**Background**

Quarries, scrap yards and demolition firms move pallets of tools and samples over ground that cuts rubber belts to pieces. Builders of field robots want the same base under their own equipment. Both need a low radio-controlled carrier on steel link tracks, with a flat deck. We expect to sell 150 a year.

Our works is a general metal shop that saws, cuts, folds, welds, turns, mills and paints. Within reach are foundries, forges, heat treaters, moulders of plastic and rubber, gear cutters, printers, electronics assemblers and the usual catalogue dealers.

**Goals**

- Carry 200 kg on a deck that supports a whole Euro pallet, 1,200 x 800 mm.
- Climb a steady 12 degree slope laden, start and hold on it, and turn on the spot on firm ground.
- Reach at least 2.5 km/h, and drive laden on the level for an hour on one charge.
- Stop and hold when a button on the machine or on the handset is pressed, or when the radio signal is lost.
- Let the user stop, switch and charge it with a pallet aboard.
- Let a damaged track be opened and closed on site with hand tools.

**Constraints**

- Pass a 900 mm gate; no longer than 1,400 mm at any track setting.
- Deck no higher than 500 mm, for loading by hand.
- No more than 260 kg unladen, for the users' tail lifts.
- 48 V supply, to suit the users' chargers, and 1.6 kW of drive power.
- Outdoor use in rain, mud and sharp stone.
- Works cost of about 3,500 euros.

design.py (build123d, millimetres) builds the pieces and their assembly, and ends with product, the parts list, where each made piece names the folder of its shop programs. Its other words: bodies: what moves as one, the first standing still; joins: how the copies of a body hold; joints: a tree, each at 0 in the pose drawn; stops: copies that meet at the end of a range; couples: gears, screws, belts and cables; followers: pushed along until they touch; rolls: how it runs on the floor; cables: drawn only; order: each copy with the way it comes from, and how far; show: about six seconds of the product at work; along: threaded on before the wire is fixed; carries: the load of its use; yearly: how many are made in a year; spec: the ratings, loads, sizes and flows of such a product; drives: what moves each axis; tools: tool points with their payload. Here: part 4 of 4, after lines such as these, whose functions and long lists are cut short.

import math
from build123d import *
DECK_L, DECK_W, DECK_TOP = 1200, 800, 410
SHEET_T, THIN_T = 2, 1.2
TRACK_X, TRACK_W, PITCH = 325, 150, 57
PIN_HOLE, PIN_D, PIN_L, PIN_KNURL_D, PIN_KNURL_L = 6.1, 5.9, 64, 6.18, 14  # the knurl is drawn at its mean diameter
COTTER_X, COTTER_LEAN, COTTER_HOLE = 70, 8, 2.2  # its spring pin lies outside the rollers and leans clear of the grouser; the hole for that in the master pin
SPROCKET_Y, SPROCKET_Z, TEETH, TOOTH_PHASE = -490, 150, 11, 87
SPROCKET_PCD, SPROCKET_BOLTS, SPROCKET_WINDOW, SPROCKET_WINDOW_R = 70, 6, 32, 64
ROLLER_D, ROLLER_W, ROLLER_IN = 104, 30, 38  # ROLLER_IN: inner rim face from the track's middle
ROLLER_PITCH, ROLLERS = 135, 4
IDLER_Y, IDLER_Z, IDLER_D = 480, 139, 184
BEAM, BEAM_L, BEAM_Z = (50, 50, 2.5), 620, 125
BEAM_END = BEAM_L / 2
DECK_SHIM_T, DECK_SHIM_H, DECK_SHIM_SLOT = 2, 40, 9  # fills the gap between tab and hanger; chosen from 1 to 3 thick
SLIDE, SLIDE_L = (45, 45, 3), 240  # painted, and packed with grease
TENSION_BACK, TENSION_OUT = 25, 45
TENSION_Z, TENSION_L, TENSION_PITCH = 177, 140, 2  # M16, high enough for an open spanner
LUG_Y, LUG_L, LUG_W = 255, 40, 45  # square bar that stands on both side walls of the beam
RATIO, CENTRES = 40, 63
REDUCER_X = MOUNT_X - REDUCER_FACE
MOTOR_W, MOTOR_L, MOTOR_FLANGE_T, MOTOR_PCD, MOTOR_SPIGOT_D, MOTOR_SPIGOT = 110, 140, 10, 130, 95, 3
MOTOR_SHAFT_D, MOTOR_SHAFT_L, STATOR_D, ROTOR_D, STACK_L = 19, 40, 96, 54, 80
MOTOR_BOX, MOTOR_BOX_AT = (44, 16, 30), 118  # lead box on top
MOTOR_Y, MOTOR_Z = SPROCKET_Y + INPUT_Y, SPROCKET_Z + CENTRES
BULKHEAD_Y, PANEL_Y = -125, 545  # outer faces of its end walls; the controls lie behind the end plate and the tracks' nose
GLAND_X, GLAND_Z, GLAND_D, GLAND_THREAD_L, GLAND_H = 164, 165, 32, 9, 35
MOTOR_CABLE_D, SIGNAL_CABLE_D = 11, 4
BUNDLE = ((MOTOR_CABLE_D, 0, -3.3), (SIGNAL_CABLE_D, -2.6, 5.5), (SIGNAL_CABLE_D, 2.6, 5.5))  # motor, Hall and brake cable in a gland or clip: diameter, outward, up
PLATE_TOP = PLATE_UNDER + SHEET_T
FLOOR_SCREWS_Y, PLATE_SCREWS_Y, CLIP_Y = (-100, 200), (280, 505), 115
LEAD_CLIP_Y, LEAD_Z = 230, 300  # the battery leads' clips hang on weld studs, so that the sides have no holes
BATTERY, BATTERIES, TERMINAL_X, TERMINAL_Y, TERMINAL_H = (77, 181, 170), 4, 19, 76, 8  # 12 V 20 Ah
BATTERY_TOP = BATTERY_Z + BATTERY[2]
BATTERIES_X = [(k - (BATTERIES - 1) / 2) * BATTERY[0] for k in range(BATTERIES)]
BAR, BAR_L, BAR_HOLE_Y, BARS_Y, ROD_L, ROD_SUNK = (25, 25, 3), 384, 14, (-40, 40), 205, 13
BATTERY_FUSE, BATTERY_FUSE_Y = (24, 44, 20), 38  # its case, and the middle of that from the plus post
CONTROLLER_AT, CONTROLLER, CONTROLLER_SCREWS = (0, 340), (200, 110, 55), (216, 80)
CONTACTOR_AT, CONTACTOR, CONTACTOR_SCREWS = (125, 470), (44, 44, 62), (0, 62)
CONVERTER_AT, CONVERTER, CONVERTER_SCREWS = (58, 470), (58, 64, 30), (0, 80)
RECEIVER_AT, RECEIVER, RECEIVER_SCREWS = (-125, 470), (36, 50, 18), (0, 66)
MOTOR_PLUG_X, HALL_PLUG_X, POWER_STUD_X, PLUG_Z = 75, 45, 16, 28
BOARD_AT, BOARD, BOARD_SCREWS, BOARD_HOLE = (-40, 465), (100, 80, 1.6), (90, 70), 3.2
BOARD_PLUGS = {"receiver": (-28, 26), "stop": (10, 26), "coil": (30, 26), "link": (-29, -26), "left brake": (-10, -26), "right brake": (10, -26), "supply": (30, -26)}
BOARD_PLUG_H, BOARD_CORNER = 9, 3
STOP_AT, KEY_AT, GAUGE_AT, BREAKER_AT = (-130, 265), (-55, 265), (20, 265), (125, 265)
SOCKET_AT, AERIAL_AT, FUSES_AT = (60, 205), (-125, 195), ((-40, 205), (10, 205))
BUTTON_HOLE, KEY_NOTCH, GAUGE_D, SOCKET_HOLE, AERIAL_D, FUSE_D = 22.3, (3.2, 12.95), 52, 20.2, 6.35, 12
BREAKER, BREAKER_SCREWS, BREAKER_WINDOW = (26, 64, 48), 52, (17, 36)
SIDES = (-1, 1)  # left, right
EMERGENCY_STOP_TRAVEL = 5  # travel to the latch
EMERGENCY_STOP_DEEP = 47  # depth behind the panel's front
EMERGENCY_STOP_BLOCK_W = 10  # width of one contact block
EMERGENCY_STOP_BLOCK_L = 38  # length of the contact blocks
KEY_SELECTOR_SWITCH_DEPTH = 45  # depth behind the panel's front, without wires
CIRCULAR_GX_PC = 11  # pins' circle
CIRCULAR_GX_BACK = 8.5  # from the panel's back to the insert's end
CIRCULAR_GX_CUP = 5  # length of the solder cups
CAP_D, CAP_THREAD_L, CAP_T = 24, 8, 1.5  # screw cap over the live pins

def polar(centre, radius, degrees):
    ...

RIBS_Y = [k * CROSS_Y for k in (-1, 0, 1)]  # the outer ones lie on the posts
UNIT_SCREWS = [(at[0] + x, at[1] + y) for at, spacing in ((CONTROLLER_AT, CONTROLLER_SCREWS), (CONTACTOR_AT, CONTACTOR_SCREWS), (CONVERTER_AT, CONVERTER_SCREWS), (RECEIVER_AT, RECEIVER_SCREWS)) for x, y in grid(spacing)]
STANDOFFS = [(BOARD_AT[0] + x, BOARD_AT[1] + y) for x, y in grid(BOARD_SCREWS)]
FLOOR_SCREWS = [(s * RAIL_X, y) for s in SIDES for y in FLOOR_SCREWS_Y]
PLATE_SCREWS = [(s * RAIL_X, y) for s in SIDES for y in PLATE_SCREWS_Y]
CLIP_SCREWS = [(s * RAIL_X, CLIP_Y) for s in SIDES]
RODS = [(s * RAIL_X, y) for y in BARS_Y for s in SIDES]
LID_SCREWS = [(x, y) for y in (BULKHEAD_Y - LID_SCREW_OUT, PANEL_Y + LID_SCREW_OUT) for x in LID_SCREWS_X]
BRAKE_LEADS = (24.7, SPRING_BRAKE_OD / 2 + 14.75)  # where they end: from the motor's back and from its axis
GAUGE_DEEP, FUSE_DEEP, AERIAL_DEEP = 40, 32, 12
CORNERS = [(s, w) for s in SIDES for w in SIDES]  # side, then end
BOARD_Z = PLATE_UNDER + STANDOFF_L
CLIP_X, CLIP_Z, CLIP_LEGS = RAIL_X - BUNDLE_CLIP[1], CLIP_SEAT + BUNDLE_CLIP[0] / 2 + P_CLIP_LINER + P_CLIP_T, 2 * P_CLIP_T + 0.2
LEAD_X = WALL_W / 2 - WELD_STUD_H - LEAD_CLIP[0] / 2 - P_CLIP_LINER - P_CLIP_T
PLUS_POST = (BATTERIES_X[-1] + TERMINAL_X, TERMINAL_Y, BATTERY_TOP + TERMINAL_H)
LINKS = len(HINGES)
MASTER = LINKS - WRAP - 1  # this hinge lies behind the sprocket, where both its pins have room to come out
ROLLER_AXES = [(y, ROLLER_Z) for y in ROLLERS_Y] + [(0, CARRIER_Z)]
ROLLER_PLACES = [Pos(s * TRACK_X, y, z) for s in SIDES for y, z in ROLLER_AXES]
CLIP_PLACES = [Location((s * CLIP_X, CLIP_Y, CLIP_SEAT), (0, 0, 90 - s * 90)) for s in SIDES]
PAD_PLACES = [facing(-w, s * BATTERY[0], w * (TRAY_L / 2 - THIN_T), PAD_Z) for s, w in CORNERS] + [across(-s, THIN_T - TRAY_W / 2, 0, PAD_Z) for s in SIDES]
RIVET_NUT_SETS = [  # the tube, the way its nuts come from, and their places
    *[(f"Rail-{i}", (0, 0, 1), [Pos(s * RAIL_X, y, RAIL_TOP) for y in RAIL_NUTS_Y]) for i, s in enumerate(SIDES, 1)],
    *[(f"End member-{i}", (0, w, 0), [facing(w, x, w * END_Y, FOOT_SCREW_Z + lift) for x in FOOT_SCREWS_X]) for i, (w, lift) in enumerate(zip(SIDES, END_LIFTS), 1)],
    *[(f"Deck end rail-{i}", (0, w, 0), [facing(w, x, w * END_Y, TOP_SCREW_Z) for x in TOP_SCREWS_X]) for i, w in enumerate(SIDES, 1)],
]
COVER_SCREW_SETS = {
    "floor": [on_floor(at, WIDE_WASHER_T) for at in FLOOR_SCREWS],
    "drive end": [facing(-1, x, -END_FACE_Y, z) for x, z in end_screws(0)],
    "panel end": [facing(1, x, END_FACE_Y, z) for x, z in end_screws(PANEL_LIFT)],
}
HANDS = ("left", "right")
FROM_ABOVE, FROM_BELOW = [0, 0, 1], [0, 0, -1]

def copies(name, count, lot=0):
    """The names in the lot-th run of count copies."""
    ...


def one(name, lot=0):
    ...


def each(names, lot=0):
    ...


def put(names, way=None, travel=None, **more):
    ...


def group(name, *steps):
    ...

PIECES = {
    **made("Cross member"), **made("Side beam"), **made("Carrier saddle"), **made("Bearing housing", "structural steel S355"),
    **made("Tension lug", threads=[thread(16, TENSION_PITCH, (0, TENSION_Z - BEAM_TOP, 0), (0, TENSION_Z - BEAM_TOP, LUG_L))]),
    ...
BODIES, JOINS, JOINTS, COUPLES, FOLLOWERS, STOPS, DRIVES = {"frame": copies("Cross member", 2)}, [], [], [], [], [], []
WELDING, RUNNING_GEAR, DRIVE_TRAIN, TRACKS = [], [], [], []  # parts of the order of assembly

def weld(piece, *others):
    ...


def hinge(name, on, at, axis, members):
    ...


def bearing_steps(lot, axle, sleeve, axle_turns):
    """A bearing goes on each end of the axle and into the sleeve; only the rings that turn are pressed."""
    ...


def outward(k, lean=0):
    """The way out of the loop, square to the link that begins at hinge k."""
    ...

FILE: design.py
for i, (s, hand) in enumerate(zip(SIDES, HANDS)):
    out, x = (s, 0, 0), s * TRACK_X
    beam, plate, rail = one("Side beam", i), f"{hand.title()} gearbox plate-1", one("Rail", i)
    rollers = range(i * len(ROLLER_AXES), (i + 1) * len(ROLLER_AXES))

    # Welded frame; each beam gets its housings in a jig, and is bored before it goes on the cross members
    weld(beam, *copies("Cross member", 2), one("Tension lug", i))
    weld(rail, *copies("Cross member", 2), "End member-2", *copies("Battery bearer", 2))
    weld(one("Drive rail", i), "Cross member-1", "End member-1", plate, one("Gearbox gusset", i))
    weld(plate, "Cross member-1", one("Post", 2 * i), one("Gearbox gusset", i))
    for j in range(2):
        weld(one("Post", 2 * i + j), one("Cross member", j), rail, one("Post tab", 2 * i + j))
        weld(one("Track skid", 2 * i + j), one("Cross member", j))
        weld(one("Deck hanger", 2 * i + j), one("Deck rib", 2 * j))
        weld(one("Lashing eye", 2 * i + j), one("Deck side rail", i))
        weld(one("Carrier saddle", 2 * i + j), beam, one("Bearing housing", rollers[-1]))
    weld(beam, *[one("Bearing housing", k) for k in rollers[:-1]])
    weld(one("Deck side rail", i), "Deck-1", *copies("Deck end rail", 2), *copies("Deck rib", len(RIBS_Y)))
    weld(one("Deck end rail", i), "Deck-1")
    WELDING += [
        group(f"{hand} beam", put(beam), put(copies("Carrier saddle", 2, i), FROM_ABOVE, 20), put([one("Bearing housing", k) for k in rollers], out, 100), put(one("Tension lug", i), FROM_ABOVE, 20)),
        put(copies("Track skid", 2, i), FROM_BELOW, 20), put(f"@{hand} beam", FROM_ABOVE, 70), put(rail, FROM_ABOVE, 20), put(one("Drive rail", i), FROM_BELOW, 20),
        put(copies("Post", 2, i), FROM_ABOVE, 40), put(copies("Post tab", 2, i), out, 20),
        put(plate, out, 20), put(one("Gearbox gusset", i), FROM_ABOVE, 150),
    ]

    # Rollers
    for k, (y, z) in zip(rollers, ROLLER_AXES):
        name = f"{hand} roller {k - rollers[0] + 1}" if z < BEAM_Z else f"{hand} carrier roller"
        hinge(name, "frame", (x, y, z), (-1, 0, 0), [one("Roller axle", k)] + [c for n in ("Bearing inner ring", "Roller wheel", "Axle washer", "Axle bolt") for c in copies(n, 2, k)])
        RUNNING_GEAR += bearing_steps(k, one("Roller axle", k), one("Bearing housing", k), True)
    for j, w in enumerate(SIDES):
        RUNNING_GEAR += [put([one(n, 2 * k + j) for k in rollers], (w, 0, 0), 30) for n in ("Roller wheel", "Axle washer", "Axle bolt")]

    # Idler, fork and tension screw
    k = len(ROLLER_PLACES) + i
    fork, idler, screw, lock = f"{hand} fork", f"{hand} idler", f"{hand} tension screw", f"{hand} lock nut"
    back, hub, arms, shims, discs = one("Fork back", i), one("Idler hub", i), copies("Fork arm", 2, i), copies("Shim ring", 2, i), copies("Idler disc", 2, i)
    weld(back, one("Fork slide", i), *arms)
    weld(hub, *discs)
    BODIES[fork] = [back, one("Fork slide", i), one("Idler axle", i), *arms, *shims] + [c for n in ("Bearing inner ring", "Axle washer", "Axle bolt") for c in copies(n, 2, k)]
    BODIES[screw], BODIES[lock] = [one("Tension screw", i)], [one("Lock nut", i)]
    turns, off = (360 * travel / TENSION_PITCH for travel in (TENSION_OUT, TENSION_L + 1))
    jammed, along = each(("Lock nut", "Tension lug"), i), {"type": "screw", "at": [x, LUG_Y, TENSION_Z], "axis": [0, -1, 0], "pitch": TENSION_PITCH}
    JOINTS.append({"name": screw, **along, "on": "frame", "moves": screw, "range": [-turns, off], "after": {lock: turns}, "holds_by": jammed, "comes_out": True})
    JOINTS.append({"name": lock, **along, "on": screw, "moves": lock, "range": [0, turns], "holds_by": jammed})
    STOPS.append({"joint": lock, "at": 0, "between": jammed})
    JOINTS.append({"name": fork, "type": "slide", "on": "frame", "moves": fork, "at": [x, BEAM_END, BEAM_Z], "axis": [0, 1, 0], "range": [-TENSION_BACK, TENSION_OUT]})
    FOLLOWERS.append({"joint": fork, "between": [back, one("Tension screw", i)], "pushed": True})  # the track pulls the fork back against the screw, and keeps it from sliding out
    STOPS.append({"joint": fork, "at": -TENSION_BACK, "between": [back, beam]})
    hinge(idler, fork, (x, IDLER_Y, IDLER_Z), (-1, 0, 0), [*discs, hub, *copies("Bearing outer ring", 2, k)])
    RUNNING_GEAR += [
        group(idler, put(hub), *[put(disc, (w, 0, 0), 30) for disc, w in zip(discs, SIDES)], *bearing_steps(k, one("Idler axle", i), hub, False), *[put(shim, (w, 0, 0), 15) for shim, w in zip(shims, SIDES)]),
        group(fork, put(back), put(one("Fork slide", i), (0, -1, 0), 20), put(arms, (0, 1, 0), 20), put(f"@{idler}", (0, 1, 0), 130),
              *[put(one(n, 2 * k + j), (w, 0, 0), 30) for j, w in enumerate(SIDES) for n in ("Axle washer", "Axle bolt")]),
        put(f"@{fork}", (0, 1, 0), SLIDE_L),
        group(screw, put(one("Tension screw", i)), put(one("Lock nut", i), (0, 1, 0), TENSION_L)),
        put(f"@{screw}", (0, -1, 0), 85),
    ]

    # Drive
    sprocket, rotor = f"{hand} sprocket", f"{hand} rotor"
    keys, washers, bolts = copies("Key", 2, i), each(("End washer", "Disc washer"), i), copies("End bolt", 2, i)
    hinge(sprocket, "frame", (x, SPROCKET_Y, SPROCKET_Z), (-1, 0, 0), each(("Sprocket", "Sprocket hub", "Hub shim", "Sprocket disc", "Drive shaft", "Reducer wheel", "Flanged bearing inner ring"), i) + keys + washers + bolts + copies("Sprocket bolt", SPROCKET_BOLTS, i))
    hinge(rotor, "frame", (s * REDUCER_X, MOTOR_Y, MOTOR_Z), (0, 1, 0), each(("Motor rotor", "Reducer worm", "Brake rotor"), i))
    COUPLES.append({"follows": rotor, "drive": sprocket, "ratio": RATIO, "between": each(("Reducer worm", "Reducer wheel"), i), "unit": True})
    DRIVES.append({"joint": sprocket, "by": each(("Motor stator", "Motor rotor"), i), "rated": 70, "peak": 140, "speed": 450, "brake": True})
    DRIVE_TRAIN += [
        group(f"{hand} drive", put(each(("Reducer case", "Reducer bearings", "Reducer wheel", "Reducer worm"), i)),
              put(each(("Motor housing", "Motor stator", "Motor rotor"), i), (0, 1, 0), MOTOR_SHAFT_L + 5), put(copies("Motor screw", 4, i), (0, 1, 0), 25),
              put(each(("Brake body", "Brake plate", "Brake rotor", "Brake leads", "Brake seal", "Brake cap"), i), (0, 1, 0), 30), put(copies("Brake screw", 3, i), (0, 1, 0), 55)),
        put(f"@{hand} drive", path=[[-s * 60, 0, 0], [0, 0, 300]]), put(copies("Reducer screw", 4, i), out, 25),
        group(f"{hand} shaft", put(one("Drive shaft", i)), put(each(("Flanged bearing housing", "Flanged bearing outer ring", "Flanged bearing inner ring"), i), (-s, 0, 0), 170),
              put(one("Hub shim", i), out, 65), put(keys, (0, *polar((0, 0), 1, TOOTH_PHASE)), 10)),
        put(f"@{hand} shaft", out, 130), put(copies("Bearing bolt", 4, i), out, 30),
        group(sprocket, put(one("Sprocket hub", i)), put(one("Sprocket", i), (-s, 0, 0), 30), put(copies("Sprocket bolt", SPROCKET_BOLTS, i), (-s, 0, 0), 25)),
        put(f"@{sprocket}", out, 70), put(one("Sprocket disc", i), out, 10),
        *[put(c, (w * s, 0, 0), 30) for j, w in enumerate(SIDES) for c in (washers[j], bolts[j])],
    ]

    # Track: pinned on the bench to one open chain, laid round the wheels with the fork drawn back, and closed behind the sprocket by two master pins
    links, pins = copies("Track link", LINKS - 1, i), copies("Track pin", 2 * (LINKS - 1), i)
    master, master_pins, cotters = one("Master link", i), copies("Master pin", 2, i), copies("Spring pin", 2, i)
    JOINS += [[pin_copy, links[k // 2], "press"] for k, pin_copy in enumerate(pins)]
    JOINS += [[cotter, master, "press"] for cotter in cotters]
    TRACKS += [
        group(f"{hand} track", put(master), *[put(link_copy, outward(MASTER + k), 40) for k, link_copy in enumerate(links, 1)], *[put(pins[j::2], (w, 0, 0), PIN_L + 5) for j, w in enumerate(SIDES)]),
        put(f"@{hand} track", in_place="wound"),
        put(master_pins[i], out, PIN_L + 5), put(master_pins[1 - i], path=[[-s * (PIN_L + 5), 0, 0], [0, 0, 300]]), put(cotters, outward(MASTER, COTTER_LEAN), 25),
    ]
    COUPLES.append({"follows": idler, "drive": sprocket, "between": [discs[0], one("Sprocket", i)], "belt": master})

BODIES["stop button"], BODIES["key"], BODIES["socket cap"] = ["Stop button head-1"], ["Key switch lock-1"], ["Charging socket cap-1"]
JOINTS += [
    {"name": "stop button", "type": "slide", "on": "frame", "moves": "stop button", "at": [STOP_AT[0], PANEL_Y, STOP_AT[1]], "axis": [0, -1, 0], "range": [0, EMERGENCY_STOP_TRAVEL], "holds_by": each(("Stop button head", "Stop button body"))},
    {"name": "key", "type": "hinge", "on": "frame", "moves": "key", "at": [KEY_AT[0], PANEL_Y, KEY_AT[1]], "axis": [0, 1, 0], "range": [-90, 0], "holds_by": each(("Key switch lock", "Key switch head"))},
    {"name": "socket cap", "type": "screw", "on": "frame", "moves": "socket cap", "at": [SOCKET_AT[0], PANEL_Y, SOCKET_AT[1]], "axis": [0, 1, 0], "pitch": 1, "range": [0, 360 * (CAP_THREAD_L + 1)], "comes_out": True},
]
STOPS.append({"joint": "socket cap", "at": 0, "between": each(("Charging socket cap", "Charging socket shell"))})
weld("Floor-1", "Battery tray-1", "Bulkhead-1", "Control panel-1", *copies("Box side", 2))  # the tray by spots, the walls by tight TIG seams
for wall in ("Bulkhead-1", "Control panel-1"):
    weld(wall, *copies("Box side", 2))
JOINS += [[one("Lid standoff", k), "Bulkhead-1" if y < 0 else "Control panel-1", "press"] for k, (_, y) in enumerate(LID_SCREWS)] + [["Lid seal-1", "Box lid-1", "glue"]]
JOINS += [[pad, "Battery tray-1", "glue"] for pad in copies("Battery pad", len(PAD_PLACES))]
JOINS += [[one("Load sign", k), one("Deck side rail", k), "glue"] for k in range(2)]
weld("Deck-1", *copies("Deck rib", len(RIBS_Y)))
JOINS += [[one("Weld stud", k), one("Box side", k), "weld"] for k in range(2)]
JOINS += [[c, "Equipment plate-1", "press"] for c in copies("Unit nut", len(UNIT_SCREWS)) + copies("Standoff", len(STANDOFFS))]
RIVET_NUTS = [(one("Rivet nut", k), *seat) for k, seat in enumerate((holder, way) for holder, way, places in RIVET_NUT_SETS for _ in places)]
JOINS += [[nut_copy, holder, "crimp"] for nut_copy, holder, _ in RIVET_NUTS]  # they are upset behind the wall
RIVETING = [put([nut_copy for nut_copy, *its in RIVET_NUTS if its == [holder, way]], way, 15) for holder, way, _ in RIVET_NUT_SETS]
JOINS += [["Charging socket insert-1", other, "press"] for other in each(("Charging socket shell", "Charging socket pins"))] + [["Handset case-1", "Deck-1", "rests"]]


def cover_screws(name):
    """The copies of one set of M5 screws."""
    sets = [key for key, places in COVER_SCREW_SETS.items() for _ in places]
    return [one("Cover screw", k) for k, key in enumerate(sets) if key == name]


OUTSIDE, INSIDE = (0, 1, 0), (0, -1, 0)  # of the panel
# The bolts of axles, shafts, sprockets, bearings, drives and deck go in with medium-strength thread locker, which has no step here
ORDER = [
    put(copies("Cross member", 2)), *WELDING, put(copies("Battery bearer", 2), FROM_ABOVE, 30), *[put(one("End member", j), (0, w, 0), 30) for j, w in enumerate(SIDES)], *RIVETING[:-2],
    *RUNNING_GEAR, *DRIVE_TRAIN, *TRACKS,
    group("box", put("Floor-1"), put("Battery tray-1", FROM_ABOVE, 10), put(["Bulkhead-1", "Control panel-1"], FROM_ABOVE, 10), *[put(one("Box side", i), (s, 0, 0), 10) for i, s in enumerate(SIDES)],
          *[put(one("Weld stud", i), (-s, 0, 0), 5) for i, s in enumerate(SIDES)], put(copies("Lid standoff", len(LID_SCREWS)), FROM_BELOW, 10),
          put([*copies("Cable gland", 2), *copies("Vent", 2)], (0, -1, 0), 20), put([*copies("Cable gland nut", 2), *copies("Vent nut", 2)], (0, 1, 0), 20)),
    put("@box", FROM_ABOVE, 230), put(copies("Floor washer", len(FLOOR_SCREWS + CLIP_SCREWS)) + copies("Plate spacer", len(PLATE_SCREWS)), FROM_ABOVE, 10), put(cover_screws("floor"), FROM_ABOVE, 18),
    group("plate", put("Equipment plate-1"), put(copies("Unit nut", len(UNIT_SCREWS)) + copies("Standoff", len(STANDOFFS)), FROM_BELOW, 15),
          put(each(("Motor controller", "Contactor", "Converter", "Receiver")), FROM_ABOVE, 30), put(copies("Unit screw", len(UNIT_SCREWS)), FROM_ABOVE, 10),
          put("Interface board-1", FROM_ABOVE, 20), put(copies("Board screw", 4), FROM_ABOVE, 10)),
    put("@plate", FROM_ABOVE, 220), put(copies("Plate screw", len(PLATE_SCREWS)), FROM_ABOVE, 25),
    put(each(("Stop button body", "Stop button head")), OUTSIDE, 20), put("Stop button nut-1", INSIDE, 20), put("Stop button contacts-1", INSIDE, 10),
    put(each(("Key switch head", "Key switch lock")), OUTSIDE, 20), put("Key switch nut-1", INSIDE, 20), put("Key switch contacts-1", INSIDE, 10),
    put(each(("Charging socket shell", "Charging socket insert", "Charging socket pins")), INSIDE, 20), put("Charging socket nut-1", OUTSIDE, 20), put("Charging socket cap-1", OUTSIDE, 10),
    put("Breaker-1", INSIDE, 25), put(copies("Breaker screw", 2), OUTSIDE, 10),
    put(["Battery gauge-1", "Aerial-1", *copies("Fuse holder", 2)], OUTSIDE, 45), put(["Battery gauge nut-1", "Aerial nut-1", *copies("Fuse holder nut", 2)], INSIDE, 45),
    *[put(each(("Cable clip", "Cable clip liner"), k), FROM_ABOVE, 30) for k in range(len(CLIP_PLACES))], put(copies("Clip screw", len(CLIP_PLACES)), FROM_ABOVE, 25),
    *[put(each(names, i), (-s, 0, 0), 20) for i, s in enumerate(SIDES) for names in (("Lead clip", "Lead clip liner"), ("Lead clip nut",))],
    put(copies("Tie rod", len(RODS)), FROM_ABOVE, 20), *[put(copies(n, len(RODS)), FROM_ABOVE, ROD_L) for n in ("Rod washer", "Rod nut")],
    put("Battery mat-1", FROM_ABOVE, 30), put(copies("Battery pad", len(PAD_PLACES)), FROM_ABOVE, 20), *[put(battery, FROM_ABOVE, 210) for battery in copies("Battery", BATTERIES)],
    put(copies("Clamp bar", 2), FROM_ABOVE, 50), put(copies("Rod washer", len(RODS), 1), FROM_ABOVE, 20), put(copies("Rod lock nut", len(RODS)), FROM_ABOVE, 20),
    # The open box is wired from above, and the battery fuse goes on last. No lead goes to the lid, the deck or an end plate.
    put("Battery fuse-1", FROM_ABOVE, 40), put("Fuse screw-1", FROM_ABOVE, 10),
    group("lid", put("Box lid-1"), put("Lid seal-1", FROM_BELOW, 20)), put("@lid", FROM_ABOVE, 30), put(copies("Lid screw", len(LID_SCREWS)), FROM_ABOVE, 10),
    group("deck", put(copies("Deck rib", len(RIBS_Y))), *[put(one("Deck side rail", i), (s, 0, 0), 20) for i, s in enumerate(SIDES)],
          *[put(one("Deck end rail", j), (0, w, 0), 40) for j, w in enumerate(SIDES)], put(copies("Deck hanger", 4), FROM_BELOW, 50),
          *[put(copies("Lashing eye", 2, i), (s, 0, 0), 20) for i, s in enumerate(SIDES)], put("Deck-1", FROM_ABOVE, 20), *RIVETING[-2:],
          *[put(one("Load sign", i), (s, 0, 0), 10) for i, s in enumerate(SIDES)]),
    put("@deck", FROM_ABOVE, 80), put(copies("Deck shim", 4), FROM_BELOW, DECK_SHIM_H),
    *[put(copies(n, 4, i), (s, 0, 0), 25) for i, s in enumerate(SIDES) for n in ("Deck washer", "Deck bolt")],
    put("Drive end plate-1", (0, -1, 0), 20), put(cover_screws("drive end"), (0, -1, 0), 20),
    put("Panel end plate-1", OUTSIDE, 20), put(cover_screws("panel end"), OUTSIDE, 20),
    put(each(("Handset case", "Handset front", "Handset keys", "Handset stop key")), FROM_ABOVE, 20),
]


def cable(d, colour, *corners):
    """Straight runs between the corners, bent to a little over three diameters' radius."""
    points = [Vector(corner) for corner in corners]
    ways = [(b - a).normalized() for a, b in zip(points, points[1:])]
    through = [(points[0], ways[0])]
    for corner, before, after in zip(points[1:], ways, ways[1:]):
        back = 3.3 * d * math.tan(math.radians(before.get_angle(after)) / 2)
        through += [(corner - before * back, before), (corner + after * back, after)]
    through.append((points[-1], ways[-1]))
    return {"d": d, "finish": f"{colour} rubber", "through": [["frame", [round(v, 2) for v in at], [round(v, 3) for v in way]] for at, way in through]}


def at_height(point, z):
    return (*point[:2], z)


def shifted(point, x=0, y=0, z=0):
    return (point[0] + x, point[1] + y, point[2] + z)


def bridge(d, colour, a, b, z, *between):
    """Up from one terminal, across at the height z and down on to the other."""
    return cable(d, colour, a, at_height(a, z), *[at_height(point, z) for point in between], at_height(b, z), b)


def unit_top(at, size, x, y):
    return (at[0] + x, at[1] + y, PLATE_TOP + size[2] + TERMINAL_H)


def behind_panel(at, depth, x=0, z=0):
    return (at[0] + x, PANEL_Y - depth, at[1] + z)


def wiring():
    power, wire, thin, signal = 5.5, 2.4, 1.5, SIGNAL_CABLE_D  # 6 mm2 in silicone, 1.5 and 0.5 mm2, multicore; the motors take 3 x 4 mm2; lugs and plugs are left off
    half = TERMINAL_H / 2
    poles = [(x + s * TERMINAL_X, TERMINAL_Y, BATTERY_TOP + half) for x in BATTERIES_X for s in SIDES]
    stud_y = 14 - CONTROLLER[1] / 2
    main_out, charge_in = (shifted(PLUS_POST, x, BATTERY_FUSE_Y + BATTERY_FUSE[1] / 2, 4) for x in (4, -5))
    minus, plus, serial, key_input = (unit_top(CONTROLLER_AT, CONTROLLER, x, stud_y) for x in (-POWER_STUD_X, POWER_STUD_X, -MOTOR_PLUG_X, MOTOR_PLUG_X))
    contactor_in, contactor_out = (unit_top(CONTACTOR_AT, CONTACTOR, 0, y) for y in (12, -12))
    coil = (CONTACTOR_AT[0] - CONTACTOR[0] / 2 - 4, CONTACTOR_AT[1] - 10, PLATE_TOP + 48)
    rail_24, rail_48 = (unit_top(CONVERTER_AT, CONVERTER, 0, s * (CONVERTER[1] / 2 - 8)) for s in SIDES)
    pulses, relay, radio = (unit_top(RECEIVER_AT, RECEIVER, 0, y) for y in (-14, 0, 14))
    plug = {name: (BOARD_AT[0] + x, BOARD_AT[1] + y, BOARD_Z + BOARD[2] + BOARD_PLUG_H) for name, (x, y) in BOARD_PLUGS.items()}
    breaker_in, breaker_out = (behind_panel(BREAKER_AT, SHEET_T + BREAKER[2] + half, z=z) for z in (20, -20))
    key_in, key_out = (behind_panel(KEY_AT, KEY_SELECTOR_SWITCH_DEPTH - 8, z=z) for z in (-16, 16))
    stop = {(s, w): behind_panel(STOP_AT, EMERGENCY_STOP_DEEP - 8, s * EMERGENCY_STOP_BLOCK_W / 2, w * (EMERGENCY_STOP_BLOCK_L / 2 - 6)) for s, w in CORNERS}
    fuse_ends, fuse_sides = [behind_panel(at, FUSE_DEEP) for at in FUSES_AT], [behind_panel(at, FUSE_DEEP - 6, z=FUSE_D / 2) for at in FUSES_AT]
    charge_plus, charge_minus = (behind_panel(SOCKET_AT, SHEET_T + CIRCULAR_GX_BACK + CIRCULAR_GX_CUP, s * CIRCULAR_GX_PC / 2) for s in SIDES)
    gauge, aerial = behind_panel(GAUGE_AT, GAUGE_DEEP), behind_panel(AERIAL_AT, AERIAL_DEEP)
    cables = [cable(power, "red", shifted(a, x=6), shifted(b, x=-6)) for a, b in zip(poles[1::2], poles[2::2])]
    clipped = {s: [(s * LEAD_X, LEAD_CLIP_Y - 25, LEAD_Z), (s * LEAD_X, minus[1], LEAD_Z)] for s in SIDES}
    cables += [
        cable(power, "red", main_out, shifted(main_out, y=14), *clipped[1], shifted(breaker_in, y=-90), shifted(breaker_in, y=-half)),
        cable(power, "red", shifted(breaker_out, x=5), shifted(breaker_out, x=45), shifted(contactor_in, x=45, z=-half), shifted(contactor_in, x=5, z=-half)),
        cable(power, "red", shifted(contactor_out, y=-5, z=-half), shifted(contactor_out, y=-45, z=-half), shifted(plus, x=40, z=-half), shifted(plus, x=6, z=-half)),
        cable(power, "black", shifted(poles[0], y=6), shifted(poles[0], y=50), *clipped[-1], at_height(shifted(minus, x=-26), LEAD_Z), shifted(minus, x=-26, z=-half), shifted(minus, x=-6, z=-half)),
        cable(wire, "red", shifted(breaker_out, y=-half), shifted(breaker_out, y=-20), (fuse_ends[0][0], *shifted(breaker_out, y=-20)[1:]), (fuse_ends[0][0], breaker_out[1] - 20, fuse_ends[0][2]), fuse_ends[0]),
        cable(wire, "red", fuse_sides[0], shifted(fuse_sides[0], z=10), shifted(key_in, z=-15), key_in),
        bridge(wire, "red", key_out, shifted(rail_48, x=-8), 305),
        bridge(wire, "red", shifted(rail_48, x=-13), key_input, 236),
        bridge(wire, "black", shifted(rail_48, x=7), minus, 229, (80, 425)),
        cable(signal, "black", gauge, shifted(gauge, y=-22), shifted(rail_48, y=-11, z=70), shifted(rail_48, z=35), rail_48),
        cable(wire, "red", charge_plus, shifted(charge_plus, y=-27), shifted(fuse_ends[1], y=-10.5), fuse_ends[1]),
        cable(wire, "red", fuse_sides[1], shifted(fuse_sides[1], z=16), shifted(fuse_sides[1], x=80, z=16), at_height(shifted(fuse_sides[1], x=80), LEAD_Z),
              at_height(shifted(breaker_in, x=-5, y=-92), LEAD_Z), *[shifted(point, x=-9) for point in clipped[1][::-1]], shifted(charge_in, y=18), charge_in),
        cable(wire, "black", charge_minus, shifted(charge_minus, y=-14), shifted(rail_48, x=12, z=18), shifted(rail_48, x=12)),
        bridge(signal, "black", plug["supply"], rail_24, 197),
        cable(signal, "black", plug["coil"], at_height(plug["coil"], coil[2]), shifted(coil, x=-70), coil),
        cable(thin, "red", shifted(plug["stop"], x=2), shifted(plug["stop"], x=2, z=35), shifted(stop[1, -1], z=-30), stop[1, -1]),
        bridge(thin, "red", stop[1, 1], stop[-1, 1], 295),
        cable(thin, "red", stop[-1, -1], shifted(stop[-1, -1], z=-30), shifted(relay, x=-4, z=45), shifted(relay, x=-4)),
        bridge(thin, "red", shifted(relay, x=4), shifted(plug["stop"], x=-2), 184),
        bridge(signal, "grey", plug["receiver"], pulses, 177),
        bridge(signal, "grey", plug["link"], serial, 225),
        cable(wire, "black", radio, at_height(radio, aerial[2]), aerial),
    ]
    for s, hand, high in zip(SIDES, HANDS, (207, 217)):
        plugs_y, plugs_z = CONTROLLER_AT[1] - CONTROLLER[1] / 2 - 8, PLATE_TOP + PLUG_Z
        box = (s * REDUCER_X, MOTOR_Y + MOTOR_BOX_AT + MOTOR_BOX[2] / 2, MOTOR_Z + (MOTOR_W + MOTOR_BOX[1]) / 2)
        leads, start = (box[0], MOTOR_Y + MOTOR_L + BRAKE_LEADS[0], MOTOR_Z + BRAKE_LEADS[1]), plug[f"{hand} brake"]
        lanes = []  # through the clip, past the batteries and out through the gland
        for (_, x, z), bend in zip(BUNDLE, (38, 15, 15)):
            low, through = (s * (CLIP_X + x), 0, CLIP_Z + z), (s * (GLAND_X + x), 0, GLAND_Z + z)
            lanes.append([shifted(low, y=CLIP_Y + 30), shifted(low, y=0), shifted(through, y=BULKHEAD_Y + 30), shifted(through, y=BULKHEAD_Y - GLAND_H - bend)])
        for (d, _, _), lane, x, turn, entry in zip(BUNDLE, lanes, (MOTOR_PLUG_X, HALL_PLUG_X), (240, 200), (10, -12)):
            cables.append(cable(d, "black", (s * x, plugs_y, plugs_z), (s * x, turn, plugs_z), *lane, (box[0] + s * entry, lane[-1][1], box[2]), shifted(box, x=s * entry)))
        lane = lanes[-1]
        cables.append(cable(signal, "grey", start, at_height(start, high), (s * 140, 345, high), (s * 140, 230, high), *lane, (leads[0], lane[-1][1], 300), at_height(leads, 300), leads))
    return cables


def driven(turns):
    values, roller = {}, round(360 * turns * TEETH * PITCH / (math.pi * ROLLER_D))
    for hand in HANDS:
        values |= {f"{hand} sprocket": 360 * turns, f"{hand} carrier roller": roller, **{f"{hand} roller {k + 1}": roller for k in range(ROLLERS)}}
    return values


product = {
    "name": "Steel-tracked flat-deck carrier",
    "yearly": 150,
    "pieces": PIECES,
    "bodies": BODIES,
    "joins": JOINS,
    "joints": JOINTS,
    "stops": STOPS,
    "couples": COUPLES,
    "followers": FOLLOWERS,
    "drives": DRIVES,
    "tools": [{"on": "Deck-1", "at": [0, 0, DECK_TOP], "payload_kg": 200}],
    "carries": [{"on": ["Deck-1"], "newtons": 2000}],
    "rolls": {"along": [0, 1, 0], "wheels": []},
    # 48 V, 63 A: four batteries in series > 80 A fuse on the plus post > breaker > contactor > motor controller > each motor (4 mm2, 25 A, 50 A peak); minus goes straight back.
    # 48 V, 5 A: breaker > fuse > key switch > converter, battery gauge and the controller's key input, which pre-charges its capacitors and cannot drive the motors.
    #   Capped charging socket > second fuse > 10 A fuse on the plus post > battery, with the breaker open too.
    # 24 V, 5 A: converter > interface board > both contacts of the stop button and the receiver's stop relay in series > contactor coil (0.2 A) and two brakes (0.83 A each),
    #   each switched by a transistor on the board. The stop button, the handset's stop key and a lost signal so cut the drives and let the brakes close.
    #   The board closes the contactor only when the controller reports its capacitors charged.
    # 5 V, 0.04 A: regulator on the board > its processor and the receiver; the aerial reaches the receiver by coax.
    # Signals: receiver > board (two pulse channels) > controller (serial line); the Hall sensors of each motor > controller, fed by its 5 V.
    "cables": wiring(),
    "order": ORDER,
    "show": [
        {"move": {"roll": 2 * TEETH * PITCH, **driven(2)}, "seconds": 3},
        {"move": {"roll": 0, **driven(0)}, "seconds": 3},
    ],
    "spec": {
        "size": [DECK_W, None, None], "grams": 230000, "volts": 48, "watts": 1600,
        "loads": [{"joint": drive["joint"], "newton_metres": drive["peak"]} for drive in DRIVES],
    },
}
